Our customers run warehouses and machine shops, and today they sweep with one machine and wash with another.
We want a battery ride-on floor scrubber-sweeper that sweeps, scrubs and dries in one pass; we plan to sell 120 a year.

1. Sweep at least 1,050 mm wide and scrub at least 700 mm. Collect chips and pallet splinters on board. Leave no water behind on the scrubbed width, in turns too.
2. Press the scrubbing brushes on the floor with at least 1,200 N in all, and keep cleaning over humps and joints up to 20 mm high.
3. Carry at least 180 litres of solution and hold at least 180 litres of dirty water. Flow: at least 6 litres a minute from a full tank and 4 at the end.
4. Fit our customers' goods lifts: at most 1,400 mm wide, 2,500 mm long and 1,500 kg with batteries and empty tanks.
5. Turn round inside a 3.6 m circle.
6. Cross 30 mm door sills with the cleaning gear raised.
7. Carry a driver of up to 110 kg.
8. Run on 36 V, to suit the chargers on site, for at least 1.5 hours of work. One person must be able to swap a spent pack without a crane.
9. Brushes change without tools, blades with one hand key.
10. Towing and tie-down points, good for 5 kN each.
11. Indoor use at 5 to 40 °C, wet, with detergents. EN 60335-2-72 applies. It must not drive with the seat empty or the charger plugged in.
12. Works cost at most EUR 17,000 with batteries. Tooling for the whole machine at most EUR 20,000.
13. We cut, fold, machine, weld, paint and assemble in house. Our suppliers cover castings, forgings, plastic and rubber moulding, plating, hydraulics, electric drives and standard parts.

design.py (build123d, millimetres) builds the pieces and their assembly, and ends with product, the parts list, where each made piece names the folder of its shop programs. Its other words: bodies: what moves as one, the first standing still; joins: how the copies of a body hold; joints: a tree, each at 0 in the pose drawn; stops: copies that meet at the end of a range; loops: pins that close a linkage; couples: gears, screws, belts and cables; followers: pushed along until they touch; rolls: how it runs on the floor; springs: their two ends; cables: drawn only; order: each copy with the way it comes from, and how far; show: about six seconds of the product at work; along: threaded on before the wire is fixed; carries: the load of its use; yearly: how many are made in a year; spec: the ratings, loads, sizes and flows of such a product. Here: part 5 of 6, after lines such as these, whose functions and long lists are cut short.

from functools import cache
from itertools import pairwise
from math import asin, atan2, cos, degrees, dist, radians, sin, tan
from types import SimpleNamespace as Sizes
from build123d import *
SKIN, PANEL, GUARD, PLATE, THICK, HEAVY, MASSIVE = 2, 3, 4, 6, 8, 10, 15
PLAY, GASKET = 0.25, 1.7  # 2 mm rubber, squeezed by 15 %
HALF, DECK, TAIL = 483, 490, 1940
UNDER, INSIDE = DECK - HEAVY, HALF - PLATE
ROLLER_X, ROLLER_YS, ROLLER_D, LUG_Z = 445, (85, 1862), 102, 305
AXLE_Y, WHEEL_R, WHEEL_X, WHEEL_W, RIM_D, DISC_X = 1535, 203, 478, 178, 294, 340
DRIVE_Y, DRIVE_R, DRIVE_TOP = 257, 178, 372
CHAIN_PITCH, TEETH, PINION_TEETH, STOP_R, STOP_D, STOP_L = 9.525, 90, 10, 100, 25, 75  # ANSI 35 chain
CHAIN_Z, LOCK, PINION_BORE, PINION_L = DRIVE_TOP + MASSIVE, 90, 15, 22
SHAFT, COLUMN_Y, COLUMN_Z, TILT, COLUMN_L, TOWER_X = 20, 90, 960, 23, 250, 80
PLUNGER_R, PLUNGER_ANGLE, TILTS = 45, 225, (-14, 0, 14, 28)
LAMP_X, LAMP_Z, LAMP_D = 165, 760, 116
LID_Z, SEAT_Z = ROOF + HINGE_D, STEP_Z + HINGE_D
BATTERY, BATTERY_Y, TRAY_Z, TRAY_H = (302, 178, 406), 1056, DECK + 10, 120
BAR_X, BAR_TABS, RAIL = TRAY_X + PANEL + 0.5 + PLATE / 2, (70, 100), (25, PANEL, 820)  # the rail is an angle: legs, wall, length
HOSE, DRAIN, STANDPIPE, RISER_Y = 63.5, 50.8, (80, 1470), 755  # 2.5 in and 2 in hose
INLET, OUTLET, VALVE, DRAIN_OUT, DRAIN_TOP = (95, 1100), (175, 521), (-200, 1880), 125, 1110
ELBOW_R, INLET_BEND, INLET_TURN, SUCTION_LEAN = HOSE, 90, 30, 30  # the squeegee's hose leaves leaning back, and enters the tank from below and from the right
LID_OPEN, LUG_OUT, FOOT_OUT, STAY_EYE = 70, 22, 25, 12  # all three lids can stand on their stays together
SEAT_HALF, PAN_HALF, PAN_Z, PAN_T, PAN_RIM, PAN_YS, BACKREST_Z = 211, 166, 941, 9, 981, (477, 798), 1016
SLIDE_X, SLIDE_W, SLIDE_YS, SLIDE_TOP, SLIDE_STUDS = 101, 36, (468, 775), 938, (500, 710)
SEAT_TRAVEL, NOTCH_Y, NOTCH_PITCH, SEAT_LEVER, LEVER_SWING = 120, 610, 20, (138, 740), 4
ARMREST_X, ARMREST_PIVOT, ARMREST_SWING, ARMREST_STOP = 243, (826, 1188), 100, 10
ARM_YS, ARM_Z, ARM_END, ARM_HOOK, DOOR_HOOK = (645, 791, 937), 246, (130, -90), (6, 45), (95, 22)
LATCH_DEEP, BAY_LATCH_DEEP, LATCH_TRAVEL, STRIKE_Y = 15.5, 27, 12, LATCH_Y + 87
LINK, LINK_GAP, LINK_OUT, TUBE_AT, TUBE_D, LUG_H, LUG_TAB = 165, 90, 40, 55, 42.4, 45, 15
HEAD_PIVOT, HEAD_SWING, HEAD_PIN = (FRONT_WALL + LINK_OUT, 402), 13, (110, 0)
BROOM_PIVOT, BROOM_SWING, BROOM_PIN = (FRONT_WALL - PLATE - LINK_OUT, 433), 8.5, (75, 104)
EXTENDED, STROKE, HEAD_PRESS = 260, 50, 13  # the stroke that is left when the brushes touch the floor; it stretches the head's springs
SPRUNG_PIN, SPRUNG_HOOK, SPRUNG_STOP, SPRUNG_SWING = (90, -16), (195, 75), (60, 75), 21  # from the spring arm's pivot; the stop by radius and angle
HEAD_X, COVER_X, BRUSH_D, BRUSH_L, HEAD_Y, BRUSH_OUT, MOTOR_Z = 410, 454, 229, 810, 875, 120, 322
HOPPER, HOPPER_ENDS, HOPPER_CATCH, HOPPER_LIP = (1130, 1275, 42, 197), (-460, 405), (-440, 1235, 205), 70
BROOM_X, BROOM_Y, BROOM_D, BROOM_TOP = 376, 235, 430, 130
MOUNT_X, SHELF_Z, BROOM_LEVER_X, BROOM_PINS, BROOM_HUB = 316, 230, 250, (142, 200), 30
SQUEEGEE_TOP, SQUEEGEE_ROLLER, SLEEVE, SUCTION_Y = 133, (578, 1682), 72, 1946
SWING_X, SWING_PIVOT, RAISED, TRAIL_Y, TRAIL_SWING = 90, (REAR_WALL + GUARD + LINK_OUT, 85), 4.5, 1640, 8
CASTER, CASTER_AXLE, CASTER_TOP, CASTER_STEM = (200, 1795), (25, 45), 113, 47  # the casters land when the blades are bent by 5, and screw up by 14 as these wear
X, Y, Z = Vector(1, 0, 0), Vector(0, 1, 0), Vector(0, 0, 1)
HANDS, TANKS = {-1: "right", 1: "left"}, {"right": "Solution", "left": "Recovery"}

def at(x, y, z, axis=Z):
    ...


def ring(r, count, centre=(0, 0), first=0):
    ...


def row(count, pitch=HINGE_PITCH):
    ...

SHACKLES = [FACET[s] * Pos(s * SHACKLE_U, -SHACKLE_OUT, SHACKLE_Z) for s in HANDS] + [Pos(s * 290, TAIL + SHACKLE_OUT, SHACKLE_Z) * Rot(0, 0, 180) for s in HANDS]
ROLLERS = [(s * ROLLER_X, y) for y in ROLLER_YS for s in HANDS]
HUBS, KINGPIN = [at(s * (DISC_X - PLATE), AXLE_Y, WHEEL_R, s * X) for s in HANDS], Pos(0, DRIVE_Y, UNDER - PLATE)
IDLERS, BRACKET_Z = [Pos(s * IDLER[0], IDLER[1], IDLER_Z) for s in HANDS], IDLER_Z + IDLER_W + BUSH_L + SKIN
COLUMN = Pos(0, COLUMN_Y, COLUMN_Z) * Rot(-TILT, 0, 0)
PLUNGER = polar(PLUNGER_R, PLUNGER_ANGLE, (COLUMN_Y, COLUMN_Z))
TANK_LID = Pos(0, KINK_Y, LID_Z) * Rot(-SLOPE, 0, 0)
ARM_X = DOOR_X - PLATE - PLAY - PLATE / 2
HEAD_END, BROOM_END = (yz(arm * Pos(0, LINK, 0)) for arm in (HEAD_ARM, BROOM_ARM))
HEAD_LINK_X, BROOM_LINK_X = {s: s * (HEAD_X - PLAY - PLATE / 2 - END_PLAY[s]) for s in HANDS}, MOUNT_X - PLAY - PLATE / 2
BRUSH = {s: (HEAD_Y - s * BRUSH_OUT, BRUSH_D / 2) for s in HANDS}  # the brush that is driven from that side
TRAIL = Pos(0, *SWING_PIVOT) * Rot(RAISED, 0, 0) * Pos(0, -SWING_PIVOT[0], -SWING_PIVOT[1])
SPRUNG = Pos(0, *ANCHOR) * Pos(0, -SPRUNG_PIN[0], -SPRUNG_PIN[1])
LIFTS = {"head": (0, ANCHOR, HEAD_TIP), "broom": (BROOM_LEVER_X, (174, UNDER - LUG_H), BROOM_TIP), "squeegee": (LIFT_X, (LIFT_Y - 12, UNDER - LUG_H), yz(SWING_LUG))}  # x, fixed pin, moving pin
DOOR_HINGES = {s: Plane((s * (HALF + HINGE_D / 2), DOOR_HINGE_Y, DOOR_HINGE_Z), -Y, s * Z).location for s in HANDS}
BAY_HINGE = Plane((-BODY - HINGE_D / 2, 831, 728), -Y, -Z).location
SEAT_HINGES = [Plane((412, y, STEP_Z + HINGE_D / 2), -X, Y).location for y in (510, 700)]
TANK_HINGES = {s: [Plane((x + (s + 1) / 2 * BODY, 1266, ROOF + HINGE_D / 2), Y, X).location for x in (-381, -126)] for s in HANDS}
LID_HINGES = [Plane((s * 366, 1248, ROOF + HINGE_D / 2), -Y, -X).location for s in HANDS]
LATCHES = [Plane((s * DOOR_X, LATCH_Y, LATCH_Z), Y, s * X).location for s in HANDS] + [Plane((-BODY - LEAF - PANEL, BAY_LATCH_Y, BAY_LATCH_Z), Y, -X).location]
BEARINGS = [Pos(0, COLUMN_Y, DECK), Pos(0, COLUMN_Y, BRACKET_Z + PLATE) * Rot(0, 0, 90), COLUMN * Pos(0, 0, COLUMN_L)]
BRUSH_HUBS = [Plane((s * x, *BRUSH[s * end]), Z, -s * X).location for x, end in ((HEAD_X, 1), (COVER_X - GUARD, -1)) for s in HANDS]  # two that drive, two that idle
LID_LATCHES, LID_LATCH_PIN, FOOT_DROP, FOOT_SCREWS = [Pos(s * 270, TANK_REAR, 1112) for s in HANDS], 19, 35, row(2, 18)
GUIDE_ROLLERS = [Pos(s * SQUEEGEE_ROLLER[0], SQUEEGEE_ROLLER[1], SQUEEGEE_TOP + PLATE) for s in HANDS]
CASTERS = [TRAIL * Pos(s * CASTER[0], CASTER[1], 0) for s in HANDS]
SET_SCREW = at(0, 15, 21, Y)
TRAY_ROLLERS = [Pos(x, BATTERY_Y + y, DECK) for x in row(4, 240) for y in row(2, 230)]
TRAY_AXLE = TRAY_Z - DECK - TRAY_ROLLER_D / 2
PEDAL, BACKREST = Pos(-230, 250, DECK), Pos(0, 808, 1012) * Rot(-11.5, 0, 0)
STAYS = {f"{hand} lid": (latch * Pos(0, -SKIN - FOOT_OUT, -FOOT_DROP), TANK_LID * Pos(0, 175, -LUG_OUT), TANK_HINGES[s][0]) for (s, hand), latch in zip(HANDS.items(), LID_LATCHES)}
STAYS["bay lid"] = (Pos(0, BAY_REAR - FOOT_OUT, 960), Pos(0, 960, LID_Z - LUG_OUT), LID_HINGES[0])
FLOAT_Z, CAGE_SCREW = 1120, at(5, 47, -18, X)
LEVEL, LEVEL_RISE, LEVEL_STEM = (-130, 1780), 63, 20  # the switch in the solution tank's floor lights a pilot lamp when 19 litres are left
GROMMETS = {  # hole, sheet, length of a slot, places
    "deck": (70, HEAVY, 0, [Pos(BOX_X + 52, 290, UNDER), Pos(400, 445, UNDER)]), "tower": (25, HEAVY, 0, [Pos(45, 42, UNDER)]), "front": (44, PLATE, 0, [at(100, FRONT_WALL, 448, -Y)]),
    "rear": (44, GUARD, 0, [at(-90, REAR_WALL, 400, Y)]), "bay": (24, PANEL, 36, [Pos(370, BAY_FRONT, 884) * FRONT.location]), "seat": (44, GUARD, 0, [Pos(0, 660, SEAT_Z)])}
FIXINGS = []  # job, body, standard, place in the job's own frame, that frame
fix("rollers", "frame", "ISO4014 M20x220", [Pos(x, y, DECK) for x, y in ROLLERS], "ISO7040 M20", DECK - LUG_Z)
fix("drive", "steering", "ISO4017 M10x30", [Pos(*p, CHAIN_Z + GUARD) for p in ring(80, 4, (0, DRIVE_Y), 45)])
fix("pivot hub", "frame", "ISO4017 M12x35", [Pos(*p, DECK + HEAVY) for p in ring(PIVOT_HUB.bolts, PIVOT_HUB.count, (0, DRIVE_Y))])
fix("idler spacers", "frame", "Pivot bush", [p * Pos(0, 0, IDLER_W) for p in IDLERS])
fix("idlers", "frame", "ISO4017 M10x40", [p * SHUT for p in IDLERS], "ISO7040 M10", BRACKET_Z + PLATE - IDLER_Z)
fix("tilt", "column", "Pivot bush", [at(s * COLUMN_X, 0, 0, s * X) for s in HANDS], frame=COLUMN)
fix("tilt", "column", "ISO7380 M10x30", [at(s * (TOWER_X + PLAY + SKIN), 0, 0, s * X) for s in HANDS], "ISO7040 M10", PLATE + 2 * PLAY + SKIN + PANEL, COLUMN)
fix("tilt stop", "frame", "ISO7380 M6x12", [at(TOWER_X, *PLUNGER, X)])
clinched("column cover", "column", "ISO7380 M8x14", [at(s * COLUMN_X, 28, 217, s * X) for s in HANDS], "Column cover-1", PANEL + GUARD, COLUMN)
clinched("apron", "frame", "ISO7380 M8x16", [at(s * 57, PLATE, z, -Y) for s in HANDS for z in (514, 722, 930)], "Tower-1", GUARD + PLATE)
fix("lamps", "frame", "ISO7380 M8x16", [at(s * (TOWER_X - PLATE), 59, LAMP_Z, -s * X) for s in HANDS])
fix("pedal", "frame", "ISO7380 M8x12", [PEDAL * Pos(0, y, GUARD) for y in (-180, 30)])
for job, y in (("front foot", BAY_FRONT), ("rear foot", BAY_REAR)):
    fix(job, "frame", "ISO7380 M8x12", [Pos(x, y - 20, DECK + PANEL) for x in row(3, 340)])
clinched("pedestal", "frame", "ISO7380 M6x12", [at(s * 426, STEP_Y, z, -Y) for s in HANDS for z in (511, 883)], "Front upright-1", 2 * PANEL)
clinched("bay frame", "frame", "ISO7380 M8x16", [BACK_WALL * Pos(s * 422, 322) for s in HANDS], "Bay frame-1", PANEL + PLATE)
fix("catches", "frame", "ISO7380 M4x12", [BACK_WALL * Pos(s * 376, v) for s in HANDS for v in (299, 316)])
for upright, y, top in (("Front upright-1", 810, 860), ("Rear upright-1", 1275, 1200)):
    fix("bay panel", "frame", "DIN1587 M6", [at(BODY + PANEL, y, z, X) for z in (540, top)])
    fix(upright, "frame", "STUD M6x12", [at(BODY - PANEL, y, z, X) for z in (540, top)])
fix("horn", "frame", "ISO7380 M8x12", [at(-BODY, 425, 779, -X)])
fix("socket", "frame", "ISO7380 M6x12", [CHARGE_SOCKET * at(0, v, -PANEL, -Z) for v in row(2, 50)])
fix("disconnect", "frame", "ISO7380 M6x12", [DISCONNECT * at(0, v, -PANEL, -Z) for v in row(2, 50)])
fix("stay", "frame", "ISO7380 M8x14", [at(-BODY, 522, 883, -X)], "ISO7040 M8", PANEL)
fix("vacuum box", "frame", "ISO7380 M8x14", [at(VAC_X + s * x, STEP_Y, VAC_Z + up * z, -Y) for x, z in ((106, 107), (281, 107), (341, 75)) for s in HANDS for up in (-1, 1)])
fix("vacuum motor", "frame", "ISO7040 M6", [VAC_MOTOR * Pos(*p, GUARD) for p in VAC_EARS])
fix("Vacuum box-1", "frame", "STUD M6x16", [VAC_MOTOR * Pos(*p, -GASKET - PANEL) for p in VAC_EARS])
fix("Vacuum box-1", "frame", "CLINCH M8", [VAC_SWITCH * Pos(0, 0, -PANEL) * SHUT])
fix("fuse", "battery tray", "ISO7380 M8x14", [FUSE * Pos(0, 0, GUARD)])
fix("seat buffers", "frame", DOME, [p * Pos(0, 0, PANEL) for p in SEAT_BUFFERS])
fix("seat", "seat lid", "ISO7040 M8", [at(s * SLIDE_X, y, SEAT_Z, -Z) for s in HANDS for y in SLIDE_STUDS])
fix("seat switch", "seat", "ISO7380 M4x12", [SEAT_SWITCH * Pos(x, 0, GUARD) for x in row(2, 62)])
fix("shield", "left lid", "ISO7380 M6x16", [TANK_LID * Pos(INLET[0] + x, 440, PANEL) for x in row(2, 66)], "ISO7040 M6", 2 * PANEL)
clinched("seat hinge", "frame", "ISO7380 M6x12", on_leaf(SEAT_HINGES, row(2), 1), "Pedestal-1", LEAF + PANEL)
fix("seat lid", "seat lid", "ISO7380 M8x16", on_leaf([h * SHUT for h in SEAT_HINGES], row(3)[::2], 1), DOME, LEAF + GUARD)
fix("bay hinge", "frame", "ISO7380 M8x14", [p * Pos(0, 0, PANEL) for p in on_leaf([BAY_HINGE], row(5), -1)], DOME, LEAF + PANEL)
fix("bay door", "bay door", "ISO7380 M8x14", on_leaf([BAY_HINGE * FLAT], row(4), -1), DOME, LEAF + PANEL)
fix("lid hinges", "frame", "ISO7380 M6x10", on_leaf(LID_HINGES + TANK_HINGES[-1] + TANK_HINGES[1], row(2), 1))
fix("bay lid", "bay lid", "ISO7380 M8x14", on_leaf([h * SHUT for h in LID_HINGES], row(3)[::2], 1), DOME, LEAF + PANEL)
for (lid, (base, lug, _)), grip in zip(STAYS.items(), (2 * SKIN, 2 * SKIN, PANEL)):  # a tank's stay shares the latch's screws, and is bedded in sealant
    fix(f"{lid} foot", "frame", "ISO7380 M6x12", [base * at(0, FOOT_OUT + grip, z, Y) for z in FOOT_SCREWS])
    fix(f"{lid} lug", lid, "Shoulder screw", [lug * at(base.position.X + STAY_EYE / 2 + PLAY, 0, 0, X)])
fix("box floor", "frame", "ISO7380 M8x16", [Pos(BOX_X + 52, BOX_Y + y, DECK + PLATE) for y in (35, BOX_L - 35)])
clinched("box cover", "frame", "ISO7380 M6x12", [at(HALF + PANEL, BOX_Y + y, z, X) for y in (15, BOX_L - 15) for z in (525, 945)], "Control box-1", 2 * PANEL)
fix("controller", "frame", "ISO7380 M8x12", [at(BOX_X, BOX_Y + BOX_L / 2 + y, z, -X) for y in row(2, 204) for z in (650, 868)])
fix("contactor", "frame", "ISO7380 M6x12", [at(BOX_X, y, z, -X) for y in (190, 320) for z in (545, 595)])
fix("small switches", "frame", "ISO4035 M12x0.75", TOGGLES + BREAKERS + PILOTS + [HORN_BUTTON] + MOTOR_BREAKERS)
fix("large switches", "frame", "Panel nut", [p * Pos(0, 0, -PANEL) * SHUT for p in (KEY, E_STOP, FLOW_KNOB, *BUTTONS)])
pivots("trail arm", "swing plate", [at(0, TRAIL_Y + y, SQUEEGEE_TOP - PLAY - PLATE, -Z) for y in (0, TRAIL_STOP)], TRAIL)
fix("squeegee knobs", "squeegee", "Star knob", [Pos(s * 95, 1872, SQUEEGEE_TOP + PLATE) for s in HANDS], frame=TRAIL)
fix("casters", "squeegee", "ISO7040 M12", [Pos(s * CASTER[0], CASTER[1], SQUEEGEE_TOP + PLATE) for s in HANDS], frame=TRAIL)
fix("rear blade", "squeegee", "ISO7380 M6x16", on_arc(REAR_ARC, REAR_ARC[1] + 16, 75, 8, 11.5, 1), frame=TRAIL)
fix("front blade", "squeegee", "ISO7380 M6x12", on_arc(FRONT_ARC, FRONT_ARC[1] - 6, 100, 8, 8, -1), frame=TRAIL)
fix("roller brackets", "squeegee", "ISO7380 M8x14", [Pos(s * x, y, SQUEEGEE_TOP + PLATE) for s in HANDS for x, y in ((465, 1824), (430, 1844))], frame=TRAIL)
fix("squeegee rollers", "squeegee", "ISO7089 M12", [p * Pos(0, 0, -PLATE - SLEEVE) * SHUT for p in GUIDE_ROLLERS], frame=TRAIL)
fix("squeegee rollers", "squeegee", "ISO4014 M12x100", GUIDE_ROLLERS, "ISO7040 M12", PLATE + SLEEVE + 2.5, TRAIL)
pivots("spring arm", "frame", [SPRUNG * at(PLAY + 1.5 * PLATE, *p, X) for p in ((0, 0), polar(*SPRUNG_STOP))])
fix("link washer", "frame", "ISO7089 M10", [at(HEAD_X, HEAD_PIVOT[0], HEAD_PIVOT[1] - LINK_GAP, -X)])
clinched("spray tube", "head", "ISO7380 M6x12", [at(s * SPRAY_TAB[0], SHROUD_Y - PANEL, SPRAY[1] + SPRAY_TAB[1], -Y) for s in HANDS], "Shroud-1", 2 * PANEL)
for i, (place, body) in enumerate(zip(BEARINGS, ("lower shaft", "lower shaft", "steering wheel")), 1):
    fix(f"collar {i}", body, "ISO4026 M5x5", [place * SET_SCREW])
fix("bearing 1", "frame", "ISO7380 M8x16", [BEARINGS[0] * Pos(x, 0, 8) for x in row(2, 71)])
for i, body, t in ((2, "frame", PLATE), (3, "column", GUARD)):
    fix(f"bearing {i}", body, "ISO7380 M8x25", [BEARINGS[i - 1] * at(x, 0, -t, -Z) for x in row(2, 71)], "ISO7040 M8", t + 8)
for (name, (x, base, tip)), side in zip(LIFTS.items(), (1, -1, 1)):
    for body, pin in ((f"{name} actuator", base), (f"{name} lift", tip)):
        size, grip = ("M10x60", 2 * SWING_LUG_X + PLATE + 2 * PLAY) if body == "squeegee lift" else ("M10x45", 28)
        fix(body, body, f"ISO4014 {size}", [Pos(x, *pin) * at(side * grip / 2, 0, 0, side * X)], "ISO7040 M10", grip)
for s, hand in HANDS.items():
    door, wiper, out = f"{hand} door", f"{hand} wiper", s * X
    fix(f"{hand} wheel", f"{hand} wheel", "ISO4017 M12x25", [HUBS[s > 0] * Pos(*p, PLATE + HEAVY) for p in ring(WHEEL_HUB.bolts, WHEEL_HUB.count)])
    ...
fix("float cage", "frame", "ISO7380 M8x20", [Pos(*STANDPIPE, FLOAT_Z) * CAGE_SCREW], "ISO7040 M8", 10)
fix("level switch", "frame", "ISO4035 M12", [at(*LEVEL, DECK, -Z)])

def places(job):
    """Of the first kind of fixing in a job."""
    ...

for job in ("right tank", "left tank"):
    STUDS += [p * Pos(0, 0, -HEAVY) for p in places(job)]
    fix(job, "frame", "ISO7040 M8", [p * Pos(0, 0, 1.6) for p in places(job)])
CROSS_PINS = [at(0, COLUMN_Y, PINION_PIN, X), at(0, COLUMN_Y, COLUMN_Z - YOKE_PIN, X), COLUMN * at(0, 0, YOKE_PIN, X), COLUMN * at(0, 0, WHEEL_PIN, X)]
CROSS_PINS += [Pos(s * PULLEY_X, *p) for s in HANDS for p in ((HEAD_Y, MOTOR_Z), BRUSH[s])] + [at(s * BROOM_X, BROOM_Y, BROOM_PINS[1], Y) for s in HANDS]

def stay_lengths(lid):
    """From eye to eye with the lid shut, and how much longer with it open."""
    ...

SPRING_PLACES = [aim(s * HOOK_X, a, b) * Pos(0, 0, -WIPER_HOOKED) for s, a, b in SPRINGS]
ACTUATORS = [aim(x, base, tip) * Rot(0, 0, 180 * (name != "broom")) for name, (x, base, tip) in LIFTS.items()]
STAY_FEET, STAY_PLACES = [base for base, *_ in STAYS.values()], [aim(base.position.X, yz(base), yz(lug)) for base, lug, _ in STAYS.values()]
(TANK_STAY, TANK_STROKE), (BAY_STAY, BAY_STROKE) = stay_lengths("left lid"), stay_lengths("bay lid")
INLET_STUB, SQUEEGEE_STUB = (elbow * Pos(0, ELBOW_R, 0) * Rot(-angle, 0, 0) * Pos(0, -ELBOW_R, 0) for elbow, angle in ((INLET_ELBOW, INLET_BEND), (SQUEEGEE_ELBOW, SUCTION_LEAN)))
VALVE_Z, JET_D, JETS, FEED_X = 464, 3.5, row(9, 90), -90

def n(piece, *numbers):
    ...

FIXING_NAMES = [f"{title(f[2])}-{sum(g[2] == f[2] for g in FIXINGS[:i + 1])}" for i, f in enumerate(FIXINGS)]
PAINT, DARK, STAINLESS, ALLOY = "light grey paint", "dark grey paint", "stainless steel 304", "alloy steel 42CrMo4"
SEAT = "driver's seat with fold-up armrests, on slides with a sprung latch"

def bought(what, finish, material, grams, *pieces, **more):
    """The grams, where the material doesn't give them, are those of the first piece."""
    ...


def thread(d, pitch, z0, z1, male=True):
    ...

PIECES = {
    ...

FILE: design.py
    **bought("hardened sprocket ANSI 35, 10 teeth, 15 bore", "blackened steel", "steel", 60, "Pinion"),
    **bought("roller chain ANSI 35, 96 links", "blackened steel", "steel", 0, "Chain"),
    **bought("ball bearing 6300-2RS, 10x35x11", "steel", "steel", 0, "Idler inner ring", "Idler outer ring"),
    **bought("sealed flange bearing unit UFL004", "zinc steel", "steel", 0, "Flange bearing", "Bearing insert"),
    **bought("universal joint DIN 808, 20 bore", "blackened steel", "steel", 0, "Lower yoke", "Joint cross", "Upper yoke"),
    **bought("spring-loaded index plunger M12x1.5, 6 pin", "black plastic", "steel", 0, "Plunger body", "Plunger pin"),
    **bought("steering wheel 13 in with steel hub", "#55585c plastic", "PP", 1100, "Steering wheel"),
    **bought("sealed headlight 36 V 18 W", "white plastic", "PC", 350, "Headlight"),
    **bought("sprung foot throttle 5 kOhm", DARK, "aluminium", 900, "Pedal base", "Pedal"),
    **bought("horn 36 V 20 W", "black plastic", "steel", 200, "Horn"),
    **bought(SEAT, DARK, "steel", 6000, "Seat frame", "Seat rail", "Seat lever"),
    **bought(SEAT, "#8a8d92 plastic", "foam", 0, "Seat cushion", "Backrest", "Right armrest", "Left armrest"),
    **bought("seat switch 36 V 5 A, closes under the driver", "black plastic", "PA6", 40, "Seat switch"),
    **bought("hollow EPDM seal 16x14.5, joined to a ring 650x280", "black rubber", "rubber EPDM", 200, "Hatch seal"),
    **bought("hollow EPDM seal 16x14.5, joined to a ring 390x365", "black rubber", "rubber EPDM", 180, "Lid seal"),
    **bought("rubber buffer 20x12, M8 stud", "black rubber", "rubber", 15, "Lid buffer", threads=[thread(8, 1.25, 0, 11)]),
    **bought("bypass vacuum motor 36 V 1100 W, 24 kPa", "zinc steel", "steel", 3200, "Vacuum motor"),
    **bought("vacuum switch 36 V, opens at 16 kPa, sealed M8 port", "black plastic", "PA6", 50, "Vacuum switch", threads=[thread(8, 1.25, 0, -10)]),
    **{k: v for name, (d, t, length, _) in GROMMETS.items() for k, v in bought(f"EPDM grommet for a hole {d}x{d + length} in {t} plate", "black rubber", "rubber EPDM", 0, f"{name.title()} grommet").items()},
    **bought("wire-reinforced suction hose 2.5 in, bend radius 65", "black rubber", "rubber EPDM", 1100, "Vacuum hose"),
    **bought("wire-reinforced exhaust hose 1.75 in", "black rubber", "rubber EPDM", 0, "Exhaust hose"),
    **bought("weld tee 63.5x2", "stainless steel", STAINLESS, 0, "Suction tee"),
    **bought(f"weld elbow 63.5x2, {INLET_BEND} degrees, radius {ELBOW_R}", "stainless steel", STAINLESS, 0, "Inlet elbow"),
    **bought(f"weld elbow 63.5x2, {SUCTION_LEAN} degrees, radius {ELBOW_R}", "stainless steel", STAINLESS, 0, "Squeegee elbow"),
    **bought("duckbill drain 2.5 in", "black rubber", "rubber EPDM", 0, "Duckbill"),
    **bought("snap-in duckbill drain for a 25 hole", "black rubber", "rubber EPDM", 0, "Unloader"),
    **bought("push-in plug for a 12 bore", "black rubber", "rubber EPDM", 0, "Spray plug"),
    **bought("worm-drive hose clamp 40-60", "stainless steel", STAINLESS, 0, "Exhaust clamp", flexible=True),
    **bought("wire-reinforced drain hose 2 in, bend radius 55", "black rubber", "rubber EPDM", 500, "Drain hose"),
    **bought("worm-drive hose clamp 60-80", "stainless steel", STAINLESS, 0, "Hose clamp", flexible=True),
    **bought("worm-drive hose clamp 50-70", "stainless steel", STAINLESS, 0, "Drain clamp", flexible=True),
    **bought("expansion plug 2 in with T-handle", "#8c8c8c plastic", "rubber EPDM", 120, "Drain plug"),
    **bought("float shut-off 2.5 in with screen and ball", "stainless steel", "PP", 500, "Float cage", "Float ball"),
    **bought("float switch 36 V 0.5 A with slosh shield and EPDM sealing washer, M12 stem", "stainless steel", STAINLESS, 70, "Level switch", threads=[thread(12, 1.75, 0, -LEVEL_STEM)]),
    **bought("weld nipple G3/4", "stainless steel", STAINLESS, 70, "Tank nipple", threads=[thread(26.4, 1.814, 16, 0)]),
    **bought("ball valve G3/4", "brass", "brass", 350, "Shutoff valve", "Shutoff lever"),

    **bought("direct-acting solenoid water valve 36 V 10 W G3/4 with strainer", "black plastic", "PA6", 300, "Solenoid valve", threads=[thread(26.4, 1.814, 0, -14)]),
    **bought("stainless butt hinge 13 in", "stainless steel", STAINLESS, 0, "Long hinge", "Long hinge leaf"),
    **bought("stainless butt hinge 11 in", "stainless steel", STAINLESS, 0, "Bay hinge", "Bay hinge leaf"),
    **bought("stainless butt hinge 6.5 in", "stainless steel", STAINLESS, 0, "Lid hinge", "Lid hinge leaf"),
    **bought("sprung flush slam latch for 6 mm doors", "#55585c plastic", "PA6", 0, "Door latch", "Door latch bolt"),
    **bought("sprung flush slam latch for 3 mm doors", "#55585c plastic", "PA6", 0, "Bay latch", "Bay latch bolt"),
    **bought("sprung over-centre lid latch", "stainless steel", STAINLESS, 0, "Lid latch", "Lid latch hook"),
    **bought(f"stainless telescopic lid stay with ratchet, {TANK_STAY:.0f} long, {TANK_STROKE} stroke", "stainless steel", STAINLESS, 0, "Tank stay", "Tank stay rod", "Tank stay foot"),
    **bought(f"stainless telescopic lid stay with ratchet, {BAY_STAY:.0f} long, {BAY_STROKE} stroke", "stainless steel", STAINLESS, 0, "Bay stay", "Bay stay rod", "Bay stay foot"),
    **bought("stainless shoulder screw 8x12.5, M6", "stainless steel", STAINLESS, 0, "Shoulder screw", threads=[thread(6, 1, -STAY_EYE - 2 * PLAY, -STAY_EYE - 2 * PLAY - 9.5)]),
    **bought("snap-in flush pull", "#55585c plastic", "ABS", 35, "Lid handle"),
    **bought("lid rest with rubber pad", "black plastic", "PA6", 20, "Lid catch"),
    **bought("lead-acid battery L16 6 V 395 Ah, 302x178x406", "#55585c plastic", "PP", 52000, "Battery"),
    **bought("drop-in roller 36x52 in its cage, 1500 N", "zinc steel", "steel", 0, "Roller cage", "Tray roller"),
    **bought("battery terminal fuse 58 V 250 A with holder", "black plastic", "copper", 80, "Terminal fuse"),
    **bought("scrubber controller 36 V 200 A", "black plastic", "aluminium", 2500, "Controller"),
    **bought("two-pole battery connector 36 V 175 A with interlock contacts", "#8c8c8c plastic", "PC", 150, "Charging socket"),
    **bought("pair of two-pole battery connectors 36 V 350 A", "#8c8c8c plastic", "PC", 400, "Battery disconnect"),
    **bought("contactor 36 V 200 A", "black plastic", "PA6", 500, "Contactor"),
    **bought("push-pull circuit breaker 36 V 200 A", "black plastic", "PA6", 250, "Main breaker"),
    **{k: v for name, what in (("Toggle switch", "toggle switch 36 V 15 A with boot"), ("Breaker", "push-to-reset breaker 36 V 15 A"), ("Pilot lamp", "pilot lamp 36 V 0.5 W"), ("Horn button", "push button switch 36 V 3 A"),
                                 ("Brush breaker", "push-to-reset breaker 36 V 50 A with boot"), ("Vacuum breaker", "push-to-reset breaker 36 V 40 A with boot"))
       for k, v in bought(what, "black plastic", "PA6", 20, name, threads=[thread(12, 0.75, -PANEL, 8)]).items()},
    **{k: v for name, what in (("Key switch", "key switch"), ("Emergency stop", "emergency stop switch"), ("Flow knob", "potentiometer 5 kOhm with knob"), ("Start button", "push button switch"))
       for k, v in bought(f"{what} 36 V, 22 mm panel mount", "#8c8c8c plastic", "PA6", 50, name, threads=[thread(22, 1, 0, -16)]).items()},
    **bought("rocker switch 36 V 15 A, snap-in", "black plastic", "PA6", 20, "Rocker switch"),
    **bought("battery and fault display 36 V 1 W, snap-in", "#55585c plastic", "ABS", 90, "Display"),
    **bought("self-locking linear actuator 36 V 120 W, 3500 N, 50 stroke, with limit switches", DARK, "aluminium", 2400, "Actuator", "Actuator rod"),
    **bought("cylindrical scrub brush 9x32 in, hexagon drive", "#55585c plastic", "PP", 6000, "Brush"),
    **bought("gear motor 36 V 1100 W 350 rpm", DARK, "steel", 15000, "Brush motor", "Brush motor shaft"),
    **bought("timing pulley HTD 8M, 36 teeth", "aluminium", "aluminium", 330, "Motor pulley"),
    **bought("flanged timing pulley HTD 8M, 28 teeth, 28 wide, without hub", "aluminium", "aluminium", 190, "Brush pulley"),
    **bought("high-power timing belt HTD 736-8M-20, for 1800 W on 28 teeth at 450 rpm", "black rubber", "rubber CR", 85, "Belt"),
    **bought("worm gear motor 36 V 220 W 90 rpm with slip clutch", DARK, "steel", 3200, "Broom motor", "Broom motor shaft"),
    **bought("side broom 17 in, polypropylene on a steel hub", "#55585c plastic", "PP", 1600, "Broom"),
    **bought("swivel caster 80, stem M12x47", "#8c8c8c plastic", "steel", 0, "Caster", "Caster fork", "Caster wheel"),
}
PIECES["Drive wheel"].update(material="rubber NR", grams=20000)
for piece, material in (("Caster wheel", "PA6"), ("Tray roller", "PA6"), ("Door latch bolt", "steel"), ("Bay latch bolt", "steel")):
    PIECES[piece]["material"] = material
for piece, d, pitch, depth, mouths in (  # tapped holes of bought units
        ("Battery", 8, 1.25, 12, [Pos(x, 0, BATTERY[2]) for x in row(2, 230)]), ("Wheel drive", 10, 1.5, 12, [Pos(*c, DRIVE_TOP - DRIVE_R) for c in ring(80, 4, first=45)]), ("Bearing insert", 5, 0.8, 5, [SET_SCREW]), ("Horn", 8, 1.25, 12, [at(0, 50, 0, -Z)]),
        ("Lid catch", 4, 0.7, 12, [Pos(0, v, -PANEL) for v in (299, 316)]), ("Headlight", 8, 1.25, 14, [at(TOWER_X - LAMP_X, 0, 38, -X)]),
        ("Seat frame", 4, 0.7, PAN_T, [q * Pos(0, 0, -GUARD) for q in places("seat switch")]),
        *((name, 6, 1, 10, [at(0, FOOT_OUT, z, Y) for z in FOOT_SCREWS]) for name in ("Tank stay foot", "Bay stay foot")),
        ("Controller", 8, 1.25, 12, [at(y, z, 0, -Z) for y in row(2, 204) for z in row(2, 218)]),
        *((name, 6, 1, 12, [at(0, z, 0, -Z) for z in row(2, 50)]) for name in ("Contactor", "Main breaker", "Charging socket", "Battery disconnect")),
        *((name, d, pitch, 14, [at(*c, 0, side) for c in ring(r, 3, first=90)]) for name, d, pitch, r, side in (("Brush motor", 8, 1.25, 52, Z), ("Broom motor", 6, 1, 28, -Z)))):
    PIECES[piece].setdefault("threads", []).extend({"male": False, "d": d, "pitch": pitch, "from": q.position, "to": (q * Pos(0, 0, -depth)).position} for q in mouths)
PIECES["Plunger body"]["threads"] = [thread(12, 1.5, 0, -5.8)]

PIECES["Seat rail"]["threads"] = [{**thread(8, 1.25, 0, 0), "from": (0, y, SEAT_Z + GUARD), "to": (0, y, SEAT_Z + GUARD - 18)} for y in SLIDE_STUDS]
PIECES["Caster"]["threads"] = [thread(12, 1.75, 0, CASTER_STEM)]
PIECES["Shutoff valve"]["threads"] = [thread(26.4, 1.814, 0, -14, False), thread(26.4, 1.814, -68, -54, False)]

BODIES, JOINTS, LOOPS, JOINS = {"frame": []}, [], [], []


def joint(name, kind, on, where, axis, span, copies, **more):
    BODIES[name] = copies + [copy for copy, f in zip(FIXING_NAMES, FIXINGS) if f[1] == name]
    JOINTS.append({"name": name, "type": kind, "on": on, "moves": name, "at": Vector(where), "axis": axis, **({"range": span} if span else {}), **more})


def loop(first, second, where, axis=X):
    LOOPS.append({"between": [first, second], "at": Vector(where), "axis": axis})


def join(how, base, *others):
    JOINS.extend([base, other, how] for other in others)


def way(place, local=Z):
    return (place * Pos(local)).position - place.position


def put(direction, travel, *copies):
    return {"put": list(copies), "from": direction, "travel": travel}


def group(name, direction, travel, *steps):
    return [{"group": name, "steps": list(steps)}, put(direction, travel, f"@{name}")]


def first(*copies):
    return {"put": list(copies)}


def screw(*jobs, room=3):
    """A step for each kind of fixing that goes in the same way."""
    steps = {}
    for job in jobs:
        for copy, (j, body, standard, place, frame) in zip(FIXING_NAMES, FIXINGS):
            if j == job:
                axis, travel = way(frame * place, -Z if "STUD" in standard else Z), room + max(float(standard.partition("x")[2] or (38 if "M20" in standard else 24)), 12)
                steps.setdefault((job, standard, *(round(v, 3) for v in axis)), put(axis, travel))["put"].append(copy)
    return list(steps.values())


def nutted(sheet):
    """A sheet with its clinch nuts and studs pressed in."""
    return [first(sheet), *screw(sheet)]


def pins(*numbers):
    return [put(way(CROSS_PINS[i - 1]), 40 if i == 2 else 70, f"Cross pin-{i}") for i in numbers]


def bearing(i):
    return [put(way(BEARINGS[i - 1]), 30, f"Flange bearing-{i}", f"Bearing insert-{i}"), *screw(f"bearing {i}")]


def hub(axis, body, clip, *rings):
    return [first(body), put(-axis, 70, *rings), put(-axis, 10, clip)]


def cartridge(k, stub):
    """A brush's stub in its bearing and housing."""
    axis = way(BRUSH_HUBS[k - 1])
    return group(f"cartridge {k}", axis, 50, first(f"Bearing housing-{k}"), put(-axis, 30, f"Brush bearing outer ring-{k}", f"Brush bearing inner ring-{k}"), put(axis, 70, stub), put(-axis, 45, f"Shaft circlip-{k}"))


TURNS, AXIS = LOCK * TEETH / PINION_TEETH, way(COLUMN)
joint("steering", "hinge", "frame", (0, DRIVE_Y, UNDER), Z, [-LOCK, LOCK], ["Pivot plate-1", "Sprocket-1", "Kingpin-1", "Pivot bearing cone-1", "Kingpin nut-1", "Stop pin-1", "Wheel drive-1"])
joint("front wheel", "hinge", "steering", (0, DRIVE_Y, DRIVE_R), X, None, ["Drive wheel-1"])
joint("lower shaft", "hinge", "frame", (0, COLUMN_Y, DECK), Z, [-TURNS, TURNS], ["Lower shaft-1", "Pinion-1", "Lower yoke-1", *n("Bearing insert", 1, 2), *n("Cross pin", 1, 2)], after={"column": 0})
joint("cross", "hinge", "lower shaft", COLUMN.position, X, [TILTS[0], 2 * TILT - TILTS[0]], ["Joint cross-1"])
joint("plunger", "slide", "frame", (-TOWER_X, *PLUNGER), -X, [0, 7], ["Plunger pin-1"], holds_by=["Plunger body-1", "Plunger pin-1"])
joint("column", "hinge", "frame", COLUMN.position, X, [TILTS[0], TILTS[-1]], ["Column-1", "Index plate-1", "Column top-1", "Column cover-1", "Flange bearing-3"], after={"plunger": 7}, holds_by=["Plunger pin-1", "Column-1"])
joint("steering wheel", "hinge", "column", BEARINGS[2].position, AXIS, [-TURNS, TURNS], ["Steering wheel-1", "Upper shaft-1", "Upper yoke-1", "Bearing insert-3", *n("Cross pin", 3, 4)], after={"column": 0})
loop("cross", "steering wheel", (COLUMN * Pos(0, 15.5, 0)).position, way(COLUMN, Y))
joint("pedal", "hinge", "frame", PEDAL.position + 20 * Z, X, [0, 14], ["Pedal-1"], holds_by=["Pedal base-1", "Pedal-1"])
for i, (x, y) in enumerate(ROLLERS, 1):
    joint(f"roller {i}", "hinge", "frame", (x, y, 400), Z, None, n("Corner roller", i))
    join("weld", f"Gusset-{i}", "Deck-1", "Nose-1" if i < 3 else "Tail-1")
    joint(f"shackle {i}", "hinge", "frame", SHACKLES[i - 1].position, way(SHACKLES[i - 1], X), None, n("Shackle", i) + n("Shackle pin", i), slack=True)

# Lifts. At 0 the brushes and brooms just touch the floor; below that, their bristles are pressed on it
HEAD_RANGE, BROOM_RANGE = [-7, 19.4], [-6.6, 15.8]
LIFT_RANGES = [[-HEAD_PRESS, STROKE - HEAD_PRESS], [-14.5, 35], [-23.8, 9.5]]  # the squeegee's rod goes 17 further, in its lugs' slots, so that the blades float by 30 each way
joint("head arm", "hinge", "frame", (0, *HEAD_PIVOT), X, HEAD_RANGE, [*n("Lifting arm", 1, 2), "Head cross tube-1", "Head lever-1"])
joint("head", "hinge", "head arm", (0, *HEAD_END), X, [-a for a in HEAD_RANGE[::-1]],
      ["Right head side-1", "Left head side-1", "Shroud-1", "Spray tube-1", "Spray inlet-1", "Right brush cover-1", "Left brush cover-1", "Hopper catch-1", "Plunger body-2",
       *(copy for piece in ("Cover spacer", "Bearing housing", "Brush bearing outer ring") for copy in n(piece, 1, 2, 3, 4)),
       *(copy for piece in ("Curtain", "Curtain band", "Brush motor", "Belt", "Belt guard", "Rail", "Spray tab", "Spray plug") for copy in n(piece, 1, 2))])
joint("spring arm", "hinge", "frame", SPRUNG.position, X, [0, SPRUNG_SWING], ["Spring arm-1", "Spring pin-1"], after={"head lift": 0})
joint("hopper plunger", "slide", "head", HOPPER_CATCH, Z, [0, 7], ["Plunger pin-2"], holds_by=["Plunger body-2", "Plunger pin-2"])
joint("hopper", "slide", "head", (0, HOPPER[1], HOPPER[2]), -X, [0, 900], ["Hopper-1", "Hopper end-1", "Hopper pull-1"], comes_out=True,
      after={"hopper plunger": 7, "right latch": LATCH_TRAVEL, "right door": 100}, holds_by=["Plunger pin-2", "Hopper-1"])
joint("broom arm", "hinge", "frame", (0, *BROOM_PIVOT), -X, BROOM_RANGE, [*n("Lifting arm", 3, 4), "Broom cross tube-1", "Broom lever-1"])
joint("swing plate", "hinge", "frame", (0, *SWING_PIVOT), X, [-5.1, 2.2], ["Swing plate-1", *n("Swing lug", 1, 2)])
joint("squeegee", "hinge", "swing plate", (TRAIL * Pos(0, TRAIL_Y, SQUEEGEE_TOP)).position, way(TRAIL), [-TRAIL_SWING, TRAIL_SWING],
      ["Trail arm-1", "Squeegee top-1", "Squeegee rear wall-1", "Squeegee front wall-1", "Rear blade-1", "Front blade-1", "Rear band-1", "Front band-1", "Squeegee elbow-1", "Hose stub-3", *n("Roller bracket", 1, 2), *n("Roller sleeve", 1, 2), *n("Caster", 1, 2)], holds_by="load")
for i, ((name, (x, base, tip)), arm) in enumerate(zip(LIFTS.items(), ("head arm", "broom arm", "swing plate")), 1):
    on, span, more = ("spring arm", [-25, 10], {"after": {"spring arm": 0}}) if name == "head" else ("frame", [-10, 10], {})
    joint(f"{name} actuator", "hinge", on, (x, *base), X, span, n("Actuator", i))
    joint(f"{name} lift", "slide", f"{name} actuator", (x, *tip), -way(ACTUATORS[i - 1]), LIFT_RANGES[i - 1], n("Actuator rod", i), holds_by=[f"Actuator-{i}", f"Actuator rod-{i}"], **more)
    loop(f"{name} lift", arm, (x, *tip))

# Lids, doors and valves. The seat lid opens past its balance, until its cable is taut; the other lids stand on telescopic stays
joint("seat lid", "hinge", "frame", SEAT_HINGES[0].position, Y, [0, 125], ["Seat lid-1", *n("Lid hinge leaf", 7, 8), *n("Seat rail", 1, 2), "Seat grommet-1"], holds_by="hand")
joint("seat", "slide", "seat lid", (SLIDE_X, NOTCH_Y, SLIDE_TOP), -Y, [0, SEAT_TRAVEL], ["Seat frame-1", "Seat cushion-1", "Backrest-1", "Seat switch-1"], after={"seat lever": LEVER_SWING}, holds_by=["Seat lever-1", "Seat rail-2"])
joint("seat lever", "hinge", "seat", (*SEAT_LEVER, SLIDE_TOP - 9), Z, [0, LEVER_SWING], ["Seat lever-1"], holds_by=["Seat frame-1", "Seat lever-1"])
joint("bay lid", "hinge", "frame", LID_HINGES[0].position, -X, [0, LID_OPEN], ["Bay lid-1", *n("Lid hinge leaf", 1, 2), *n("Lid handle", 1, 2), "Bay stay lug-1"], holds_by=["Bay stay-1", "Bay stay rod-1"])
joint("bay door", "hinge", "frame", BAY_HINGE.position, Z, [0, 145], ["Bay door-1", "Bay hinge leaf-1", "Bay latch-1"], after={"bay latch": LATCH_TRAVEL}, holds_by=["Bay latch bolt-1", "Rear upright-1"])
joint("bay latch", "slide", "bay door", LATCHES[2].position, -Y, [0, LATCH_TRAVEL], ["Bay latch bolt-1"])
joint("holding bar", "slide", "frame", (-BAR_X, BATTERY_Y, DECK), Z, [0, 490], ["Holding bar-1"], comes_out=True)
joint("battery tray", "slide", "frame", (0, BATTERY_Y, TRAY_Z), -X, [0, 950], ["Battery tray-1", *n("Tray end", 1, 2), *n("Battery", *range(1, 7)), "Terminal fuse-1"], comes_out=True, lifts_off=True,
      after={"bay latch": LATCH_TRAVEL, "bay door": 145, "holding bar": 490})  # on to a cart
for i, place in enumerate(TRAY_ROLLERS, 1):
    joint(f"tray roller {i}", "hinge", "frame", place.position + TRAY_AXLE * Z, Y, None, n("Tray roller", i))
    join("rests", "Deck-1", f"Roller cage-{i}")
joint("float", "slide", "frame", (STANDPIPE[0] + 110, STANDPIPE[1], FLOAT_Z - 132), Z, [0, 81], ["Float ball-1"], holds_by="load")
joint("shutoff", "hinge", "frame", (*VALVE, VALVE_Z - 34), X, [0, 90], ["Shutoff lever-1"], holds_by=["Shutoff valve-1", "Shutoff lever-1"])

for i, (s, hand) in enumerate(HANDS.items(), 1):
    Hand, tank, arms = hand.title(), TANKS[hand], range(3 * i - 2, 3 * i + 1)
    joint(f"{hand} armrest", "hinge", "seat", (s * ARMREST_X, *ARMREST_PIVOT), -X, [0, ARMREST_SWING], [f"{Hand} armrest-1"])  # raised, it stands past its balance
    joint(f"{hand} wheel", "hinge", "frame", HUBS[i - 1].position, X, None, [f"{piece}-{i}" for piece in ("Hub", "Hub bearing cup", "Circlip", "Wheel disc", "Rim", "Tyre")])
    joint(f"{hand} lid", "hinge", "frame", TANK_HINGES[s][0].position, X, [0, LID_OPEN], [f"{tank} lid-1", *n("Lid hinge leaf", 2 * i + 1, 2 * i + 2), f"Lid buffer-{i}", f"Tank stay lug-{i}"] + ["Shield-1"] * (s > 0),
          holds_by=[f"Tank stay-{i}", f"Tank stay rod-{i}"], after={f"{hand} lid latch": 90})
    joint(f"{hand} lid latch", "hinge", "frame", LID_LATCHES[i - 1].position + LID_LATCH_PIN * Y, -X, [0, 90], n("Lid latch hook", i), holds_by=[f"Lid latch-{i}", f"Lid latch hook-{i}"])
    joint(f"{hand} door", "hinge", "frame", DOOR_HINGES[s].position, -s * Z, [0, 135], [f"Side door-{i}", f"Long hinge leaf-{i}", f"Door latch-{i}", *n("Spring anchor", *(2 * k for k in arms)), *n("Wiper spring", *arms)],
          after={f"{hand} latch": LATCH_TRAVEL}, holds_by=[f"Door latch bolt-{i}", f"Side plate-{i}"])
    joint(f"{hand} latch", "slide", f"{hand} door", LATCHES[i - 1].position, -Y, [0, LATCH_TRAVEL], n("Door latch bolt", i))
    for k, y in zip(arms, ARM_YS):
        joint(f"wiper arm {k}", "hinge", f"{hand} door", (s * ARM_X, y, ARM_Z), X, [0, 21], [f"Wiper arm-{k}", f"Spring anchor-{2 * k - 1}"])
        end = (s * ARM_X, y + ARM_END[0], ARM_Z + ARM_END[1])
        if k == arms[1]:
            joint(f"{hand} wiper", "hinge", f"wiper arm {k}", end, X, [-21, 0], [f"{Hand} wiper-1", f"Wiper blade-{i}", f"Wiper band-{i}", f"{Hand} wiper hook-1"])
        else:
            loop(f"wiper arm {k}", f"{hand} wiper", end)
        join("press", f"Spring anchor-{2 * k - 1}", f"Wiper arm-{k}")
        join("press", f"Spring anchor-{2 * k}", f"Side door-{i}")
    joint(f"{hand} head link", "hinge", "frame", (HEAD_LINK_X[s], HEAD_PIVOT[0], HEAD_PIVOT[1] - LINK_GAP), X, HEAD_RANGE, n("Link", i))
    loop(f"{hand} head link", "head", (HEAD_LINK_X[s], HEAD_END[0], HEAD_END[1] - LINK_GAP))
    joint(f"{hand} motor", "hinge", "head", (s * HEAD_X, HEAD_Y, MOTOR_Z), X, None, [f"Brush motor shaft-{i}", f"Motor pulley-{i}", f"Cross pin-{3 + 2 * i}"])
    joint(f"{hand} brush", "hinge", "head", (0, *BRUSH[s]), X, None, [f"Brush-{i}", f"Brush pulley-{i}", f"Cross pin-{4 + 2 * i}", f"Brush driver-{i}", f"Brush idler-{3 - i}",
                                                                      *n("Brush bearing inner ring", i, 5 - i), *n("Shaft circlip", i, 5 - i)])
    joint(f"{hand} mount", "hinge", "broom arm", (s * BROOM_LINK_X, *BROOM_END), X, BROOM_RANGE, [f"Broom mount-{i}", f"Broom motor-{i}"])
    joint(f"{hand} broom link", "hinge", "frame", (s * BROOM_LINK_X, BROOM_PIVOT[0], BROOM_PIVOT[1] - LINK_GAP), -X, BROOM_RANGE, n("Link", 2 + i))
    loop(f"{hand} broom link", f"{hand} mount", (s * BROOM_LINK_X, BROOM_END[0], BROOM_END[1] - LINK_GAP))
    joint(f"{hand} broom", "hinge", f"{hand} mount", (s * BROOM_X, BROOM_Y, SHELF_Z), -s * Z, None, [f"Broom-{i}", f"Broom shaft-{i}", f"Broom motor shaft-{i}", f"Cross pin-{8 + i}"])
    joint(f"{hand} guide roller", "hinge", "squeegee", (TRAIL * GUIDE_ROLLERS[i - 1]).position, way(TRAIL), None, n("Squeegee roller", i))
    joint(f"{hand} swivel", "hinge", "squeegee", (CASTERS[i - 1] * Pos(0, 0, CASTER_TOP - PLATE)).position, way(TRAIL), None, n("Caster fork", i), holds_by="load")
    joint(f"{hand} caster", "hinge", f"{hand} swivel", (CASTERS[i - 1] * Pos(0, *CASTER_AXLE)).position, X, None, n("Caster wheel", i))
    joint(f"{hand} idler", "hinge", "frame", IDLERS[i - 1].position, Z, None, n("Idler outer ring", i))
    join("weld", f"Side plate-{i}", "Deck-1", *n("Roller lug", i, i + 2))
    join("weld", "Nose-1", f"Roller lug-{i}", *n("Shackle lug", 2 * i - 1, 2 * i))
    join("weld", "Tail-1", f"Roller lug-{i + 2}", *n("Shackle lug", 2 * i + 3, 2 * i + 4))
    join("weld", "Axle-1", f"Axle hanger-{i}", f"Spindle-{i}")
    join("weld", f"Rim-{i}", f"Wheel disc-{i}")
    join("glue", f"Rim-{i}", f"Tyre-{i}")
    join("press", f"Hub-{i}", f"Hub bearing cup-{i}")
    join("snap", f"Hub-{i}", f"Circlip-{i}")
    join("weld", f"{tank} tank shell-1", f"{tank} tank floor-1", f"{tank} tank top-1", f"Tank wall-{i}")
    join("weld", f"Tank wall-{i}", f"{tank} tank floor-1", f"{tank} tank top-1", *n("Tank frame", *arms))
    join("weld", f"{tank} tank shell-1", *n("Tank frame", *arms))
    join("weld", f"{tank} tank floor-1", *n("Weld stud", *arms))
    join("glue", f"{tank} tank top-1", f"Lid seal-{i}")
    join("weld", f"Vacuum box end-{i}", "Vacuum box-1", "Vacuum flange-1")
    join("weld", f"{Hand} head side-1", "Shroud-1", *n("Rail", 1, 2), *n("Cover spacer", 2 * i - 1, 2 * i))
    join("press", "Spray tube-1", f"Spray plug-{i}")
    join("snap", f"Door latch-{i}", f"Side door-{i}")
    join("snap", f"Lid handle-{i}", "Bay lid-1")
    join("press", f"Cross pin-{3 + 2 * i}", f"Motor pulley-{i}", f"Brush motor shaft-{i}")
    join("press", f"Cross pin-{4 + 2 * i}", f"Brush pulley-{i}", f"Brush driver-{i}")
    join("press", f"Cross pin-{8 + i}", f"Broom shaft-{i}", f"Broom motor shaft-{i}")
for lid, place, (stay, i, sheet) in zip(STAYS, STAY_PLACES, (("Tank stay", 1, "Solution lid-1"), ("Tank stay", 2, "Recovery lid-1"), ("Bay stay", 1, "Bay lid-1"))):
    (length, stroke), unlatched = stay_lengths(lid), {"after": {f"{lid} latch": 90}} if stay == "Tank stay" else {}
    eye = place.position + length * way(place)
    joint(f"{lid} stay", "hinge", "frame", place.position, X, None, n(stay, i), **unlatched)
    joint(f"{lid} stay rod", "slide", f"{lid} stay", eye, way(place), [0, stroke], n(f"{stay} rod", i), holds_by=[f"{stay}-{i}", f"{stay} rod-{i}"], **unlatched)
    loop(f"{lid} stay rod", lid, eye)
    join("weld", sheet, f"{stay} lug-{i}")
join("weld", "Deck-1", "Nose-1", "Tail-1", "Tower-1", "Doubler-1", "Steering bracket-1", "Head anchor-1", *n("Axle hanger", 1, 2), *n("Stop pin", 2, 3), *n("Actuator lug", 1, 2, 3),
     "Front guard-1", "Rear guard-1", "Rail-3", "Holding bar-2")
join("weld", "Doubler-1", *n("Stop pin", 2, 3))
join("weld", "Spring arm-1", "Spring pin-1")
join("weld", "Actuator lug-3", "Spring pin-2")
join("weld", "Front guard-1", *n("Link bracket", 1, 2, 3, 4))
join("weld", "Rear guard-1", *n("Swing bracket", 1, 2))
join("weld", "Pivot plate-1", "Kingpin-1", "Stop pin-1")
join("weld", "Column-1", "Column top-1", "Index plate-1")
join("weld", "Rear upright-1", "Bay frame-1")
join("weld", "Battery tray-1", *n("Tray end", 1, 2))
join("weld", "Vacuum box-1", "Vacuum flange-1", "Hose stub-1")
join("weld", "Recovery tank shell-1", "Inlet elbow-1", "Drain stub-1", "Hose bracket-1")
join("weld", "Inlet elbow-1", "Hose stub-2")
join("weld", "Recovery tank floor-1", "Standpipe-1")
join("weld", "Standpipe-1", "Suction tee-1")
join("weld", "Solution tank floor-1", "Tank nipple-1")
join("weld", "Control box-1", "Box floor-1", "Box top-1")
join("weld", "Head cross tube-1", "Head lever-1", *n("Lifting arm", 1, 2))
join("weld", "Broom cross tube-1", "Broom lever-1", *n("Lifting arm", 3, 4))
join("weld", "Spray tube-1", "Spray inlet-1", *n("Spray tab", 1, 2))
join("weld", "Hopper-1", "Hopper end-1", "Hopper pull-1")
join("weld", "Right head side-1", "Hopper catch-1")
join("weld", "Swing plate-1", *n("Swing lug", 1, 2))
join("weld", "Squeegee top-1", "Squeegee rear wall-1", "Squeegee front wall-1", "Squeegee elbow-1")
join("weld", "Squeegee elbow-1", "Hose stub-3")
join("glue", "Pedestal-1", "Hatch seal-1")
join("rests", "Battery tray-1", *n("Battery", *range(1, 7)))
join("snap", "Bay door-1", "Bay latch-1")
join("snap", "Box top-1", "Display-1", *n("Rocker switch", 1, 2))
join("clamp", "Vacuum hose-1", *n("Hose clamp", 1, 2))
join("clamp", "Duckbill-1", "Hose clamp-3")
join("clamp", "Exhaust hose-1", "Exhaust clamp-1")
join("snap", "Vacuum box-1", "Unloader-1")
join("clamp", "Drain hose-1", "Drain clamp-1")
for tube, *stubs in (("Vacuum hose-1", "Suction tee-1", "Hose stub-1"), ("Duckbill-1", "Suction tee-1"), ("Exhaust hose-1", "Vacuum motor-1"), ("Drain hose-1", "Drain stub-1")):
    join("press", tube, *stubs)
join("press", "Drain hose-1", "Drain plug-1")  # its handle expands it in the hose
join("snap", "Deck-1", *n("Deck grommet", 1, 2), "Tower grommet-1")
for sheet, grommet in (("Front guard-1", "Front grommet-1"), ("Rear guard-1", "Rear grommet-1"), ("Front upright-1", "Bay grommet-1"), ("Seat lid-1", "Seat grommet-1")):
    join("snap", sheet, grommet)
for copy, (sheet, *_) in zip(FIXING_NAMES, FIXINGS):
    if copy.startswith("Clinch"):
        join("press", sheet, copy)  # pressing makes the sheet flow into its undercut, which is left out
join("clamp", "Float cage-1", "Standpipe-1")
for i, (hubbed, shaft) in enumerate((("Pinion-1", "Lower shaft-1"), ("Lower yoke-1", "Lower shaft-1"), ("Upper yoke-1", "Upper shaft-1"), ("Steering wheel-1", "Upper shaft-1")), 1):
    join("press", f"Cross pin-{i}", hubbed, shaft)
join("press", "Pivot hub-1", "Pivot bearing cup-1")
join("snap", "Pivot hub-1", "Pivot circlip-1")
for k, stub in enumerate(n("Brush driver", 1, 2) + n("Brush idler", 1, 2), 1):
    join("press", f"Bearing housing-{k}", f"Brush bearing outer ring-{k}")
    join("press", stub, f"Brush bearing inner ring-{k}")
    join("snap", stub, f"Shaft circlip-{k}")


def sides(steps):
    """The same steps on the right and on the left."""
    return [step for i, (s, hand) in enumerate(HANDS.items(), 1) for step in steps(i, s * X, hand)]


def along(moves, *copies):
    return {"put": list(copies), "path": moves}


def from_behind(step):
    """Into the steering bracket, through its open back."""
    return along([step["from"] * step["travel"], 170 * Y, -500 * Z], *step["put"])


def aside(name, *steps):
    return {"group": name, "steps": list(steps)}


def tank(i, out, hand):
    name, studs = TANKS[hand], n("Weld stud", 3 * i - 2, 3 * i - 1, 3 * i)
    fittings = [put(-Z, 50, "Tank nipple-1"), put(Z, 750, "Level switch-1"), *screw("level switch")] if i == 1 else [
        put(-Z, 700, "Standpipe-1"), put(-Z, 30, "Suction tee-1"), put(Y, 60, "Drain stub-1", "Hose bracket-1"),
        *group("inlet", Y, 60, first("Inlet elbow-1"), put(way(INLET_STUB), 30, "Hose stub-2")),
        aside("float", first("Float cage-1", "Float ball-1"), *screw("float cage")), along([33 * Z, 100 * Y + 15 * X, 300 * Z], "@float")]
    return [*group(f"{hand} tank", Z, 900, first(f"{name} tank shell-1"), put(Z, 600, *n("Tank frame", 3 * i - 2, 3 * i - 1, 3 * i)), put(-out, 30, f"Tank wall-{i}"), put(-Z, 30, f"{name} tank floor-1"), put(Z, 150, f"{name} tank top-1"), put(-Z, 30, *studs), *fittings, put(Z, 150, f"Lid seal-{i}")),
            *screw(f"{hand} tank")]


def rear_wheel(i, out, hand):
    return [*group(f"{hand} hub", out, 200, *hub(out, f"Hub-{i}", f"Circlip-{i}", f"Hub bearing cup-{i}", f"Hub bearing cone-{i}")), put(out, 40, f"Spindle nut-{i}"),
            *group(f"{hand} wheel", out, 250, first(f"Rim-{i}"), put(out, 200, f"Wheel disc-{i}"), put(out, 200, f"Tyre-{i}")), *screw(f"{hand} wheel")]


def broom_drive(i, out, hand):
    return [put(-out, 30, f"Link-{i + 2}"), *group(f"{hand} mount", out, 30, first(f"Broom mount-{i}"), put(Z, 250, f"Broom motor-{i}", f"Broom motor shaft-{i}"), *screw(f"{hand} gearmotor"), put(-Z, 50, f"Broom shaft-{i}"), *pins(8 + i)),
            *screw(f"{hand} mount")]


def brush_drive(i, out, hand):
    return [put(-out, 40, f"Brush motor-{i}", f"Brush motor shaft-{i}"), *screw(f"{hand} motor"), *cartridge(i, f"Brush driver-{i}"), *screw(f"{hand} driver"), put(out, 35, f"Motor pulley-{i}", f"Brush pulley-{i}"),
            *pins(3 + 2 * i, 4 + 2 * i), {"put": [f"Belt-{i}"], "in_place": "wound"}, put(out, 50, f"Belt guard-{i}"), *screw(f"{hand} belt guard"), put(-out, 900, f"Brush-{i}")]


def brush_cover(i, out, hand):
    return [*group(f"{hand} cover", out, 160, *nutted(f"{hand.title()} brush cover-1"), *cartridge(2 + i, f"Brush idler-{i}"), *screw(f"{hand} idler"), put(out, 30, f"Curtain-{i}"), put(out, 30, f"Curtain band-{i}"),
                   *screw(f"{hand} curtain")), *screw(f"{hand} cover")]

def caster(i, out, hand):
    return group(f"{hand} caster", -way(TRAIL), 40, first(f"Caster-{i}", f"Caster fork-{i}", f"Caster wheel-{i}"), *screw(f"{hand} caster", room=12))


def side_door(i, out, hand):
    arms = range(3 * i - 2, 3 * i + 1)
    wiper = group(f"{hand} wiper", out, 30, first(f"{hand.title()} wiper-1"), put(out, 30, f"Wiper blade-{i}"), put(out, 30, f"Wiper band-{i}"), *screw(f"{hand} band"))
    return [aside(f"{hand} door", first(f"Side door-{i}"), put(-out, 30, f"Long hinge-{i}", f"Long hinge leaf-{i}"), *screw(f"{hand} door"), put(-out, 45, f"Door latch-{i}", f"Door latch bolt-{i}"), put(-out, 30, *n("Wiper arm", *arms)),
                  put(-out, 40, *n("Spring anchor", *range(6 * i - 5, 6 * i + 1))), *wiper, *screw(f"{hand} arms", f"{hand} wiper"), along([15 * way(SPRING_PLACES[0], -Y), -40 * out], *n("Wiper spring", *arms)), put(-out, 30, f"{hand.title()} wiper hook-1"), *screw(f"{hand} hook")),
            along([-8.5 * Y, 200 * out], f"@{hand} door"), *screw(f"{hand} hinge")]


def hinges(job, *numbers):
    """Lid hinges go on with the lid's screws standing in them."""
    return group(f"{job} hinges", Z, 400, first(*n("Lid hinge", *numbers), *n("Lid hinge leaf", *numbers)), screw(job)[0])


def tank_lid(i, out, hand):
    shield = [put(-Z, 30, "Shield-1"), *screw("shield")] if i == 2 else []
    return [aside(f"{hand} lid", first(f"{TANKS[hand]} lid-1"), put(-Z, 30, f"Tank stay lug-{i}"), *shield, put(-way(TANK_LID), 30, f"Lid buffer-{i}"), *screw(f"{hand} buffer"),
                  put(-Z, 60, f"Tank stay-{i}", f"Tank stay rod-{i}", f"Tank stay foot-{i}"), *screw(f"{hand} lid lug")),
            along([42 * Z, 21 * Z - 100 * Y, 300 * Z], f"@{hand} lid"), screw(f"{hand} lid")[1], put(Y, 40, f"Lid latch-{i}", f"Lid latch hook-{i}"), *screw(f"{hand} lid foot")]


ORDER = [
    # Frame. The side plates are set against the guards and screwed to them before they are welded
    first("Deck-1"), *group("front guard", -Z, 400, first("Front guard-1"), put(-Z, 400, *n("Link bracket", 1, 2, 3, 4))), *group("rear guard", -Z, 450, first("Rear guard-1"), put(Y, 100, *n("Swing bracket", 1, 2))),
    *sides(lambda i, out, hand: [put(out, 30, f"Side plate-{i}"), *screw(f"{hand} front guard", f"{hand} rear guard")]),
    put(-Y, 200, *n("Roller lug", 1, 2)), put(Y, 200, *n("Roller lug", 3, 4)), put(-Y, 200, "Nose-1"), put(Y, 200, "Tail-1"),
    put(-Y, 100, *n("Shackle lug", 1, 2, 3, 4)), put(Y, 100, *n("Shackle lug", 5, 6, 7, 8)), put(Z, 50, "Doubler-1", "Head anchor-1", "Actuator lug-3", "Rail-3", "Holding bar-2"), put(X, 70, "Spring pin-2"),
    put(-Z, 400, *n("Gusset", 1, 2, 3, 4), *n("Stop pin", 2, 3), *n("Actuator lug", 1, 2), "Steering bracket-1"), *group("tower", Z, 50, *nutted("Tower-1")),
    *group("axle", -Z, 400, first("Axle-1"), *sides(lambda i, out, hand: [put(out, 50, f"Axle hanger-{i}"), put(out, 80, f"Spindle-{i}")])),
    put(Z, 30, *n("Deck grommet", 1, 2), "Tower grommet-1"), put(Y, 30, "Front grommet-1", "Rear grommet-1"),
    *(step for i, p in enumerate(SHACKLES, 1) for step in (put(-way(p, Y), 100, f"Shackle-{i}"), put(-way(p, X), 95, f"Shackle pin-{i}"))),
    *(step for i, (x, y) in enumerate(ROLLERS, 1) for step in group(f"roller {i}", Vector(x / ROLLER_X, 1 if y > AXLE_Y else -1), 150, first(f"Corner roller-{i}"), put(Z, 180, f"Corner sleeve-{i}"))), *screw("rollers"),
    # Broom lift, steering and wheels
    *group("brooms", -Z, 400, first("Broom cross tube-1"), put(X, 100, "Broom lever-1"), *sides(lambda i, out, hand: [put(out, 30, f"Lifting arm-{i + 2}")]), *sides(broom_drive)), *screw("right broom links", "left broom links"),
    put(-Z, 460, "Actuator-2", "Actuator rod-2"), screw("broom actuator", room=33)[0], screw("broom actuator")[1], *screw("broom lift"),
    put(-Z, 400, *screw("idler spacers")[0]["put"]), put(-Z, 400, *n("Idler inner ring", 1, 2), *n("Idler outer ring", 1, 2)), screw("idlers")[0], from_behind(screw("idlers")[1]),
    *bearing(1), from_behind(bearing(2)[0]), bearing(2)[1], from_behind(bearing(2)[2]),
    *group("lower shaft", -Z, 800, first("Lower shaft-1"), put(-Z, 40, "Pinion-1"), *pins(1)), *screw("collar 1"), from_behind(*screw("collar 2")),
    *group("pivot hub", -Z, 400, *hub(Z, "Pivot hub-1", "Pivot circlip-1", "Pivot bearing cup-1", "Pivot bearing cone-1")), *screw("pivot hub"),
    *group("drive", -Z, 500, first("Pivot plate-1"), put(Z, 30, "Kingpin-1", "Stop pin-1"), put(Z, 200, "Sprocket-1"), put(-Z, 30, "Wheel drive-1", "Drive wheel-1"), *screw("drive")), put(Z, 40, "Kingpin nut-1"),
    {"put": ["Chain-1"], "in_place": "threaded"},
    *group("column", Z, 150, first("Column-1"), put(X, 30, "Index plate-1"), put(AXIS, 30, "Column top-1"), *bearing(3),
           *group("upper shaft", -AXIS, 400, first("Upper shaft-1"), put(-AXIS, 40, "Lower yoke-1", "Joint cross-1", "Upper yoke-1"), *pins(3)), *screw("collar 3")),
    *screw("tilt", "tilt stop"), *pins(2), put(-X, 30, "Plunger body-1", "Plunger pin-1"), *group("column cover", way(COLUMN, Y), 60, *nutted("Column cover-1")), *screw("column cover"), put(AXIS, 50, "Steering wheel-1"), *pins(4),
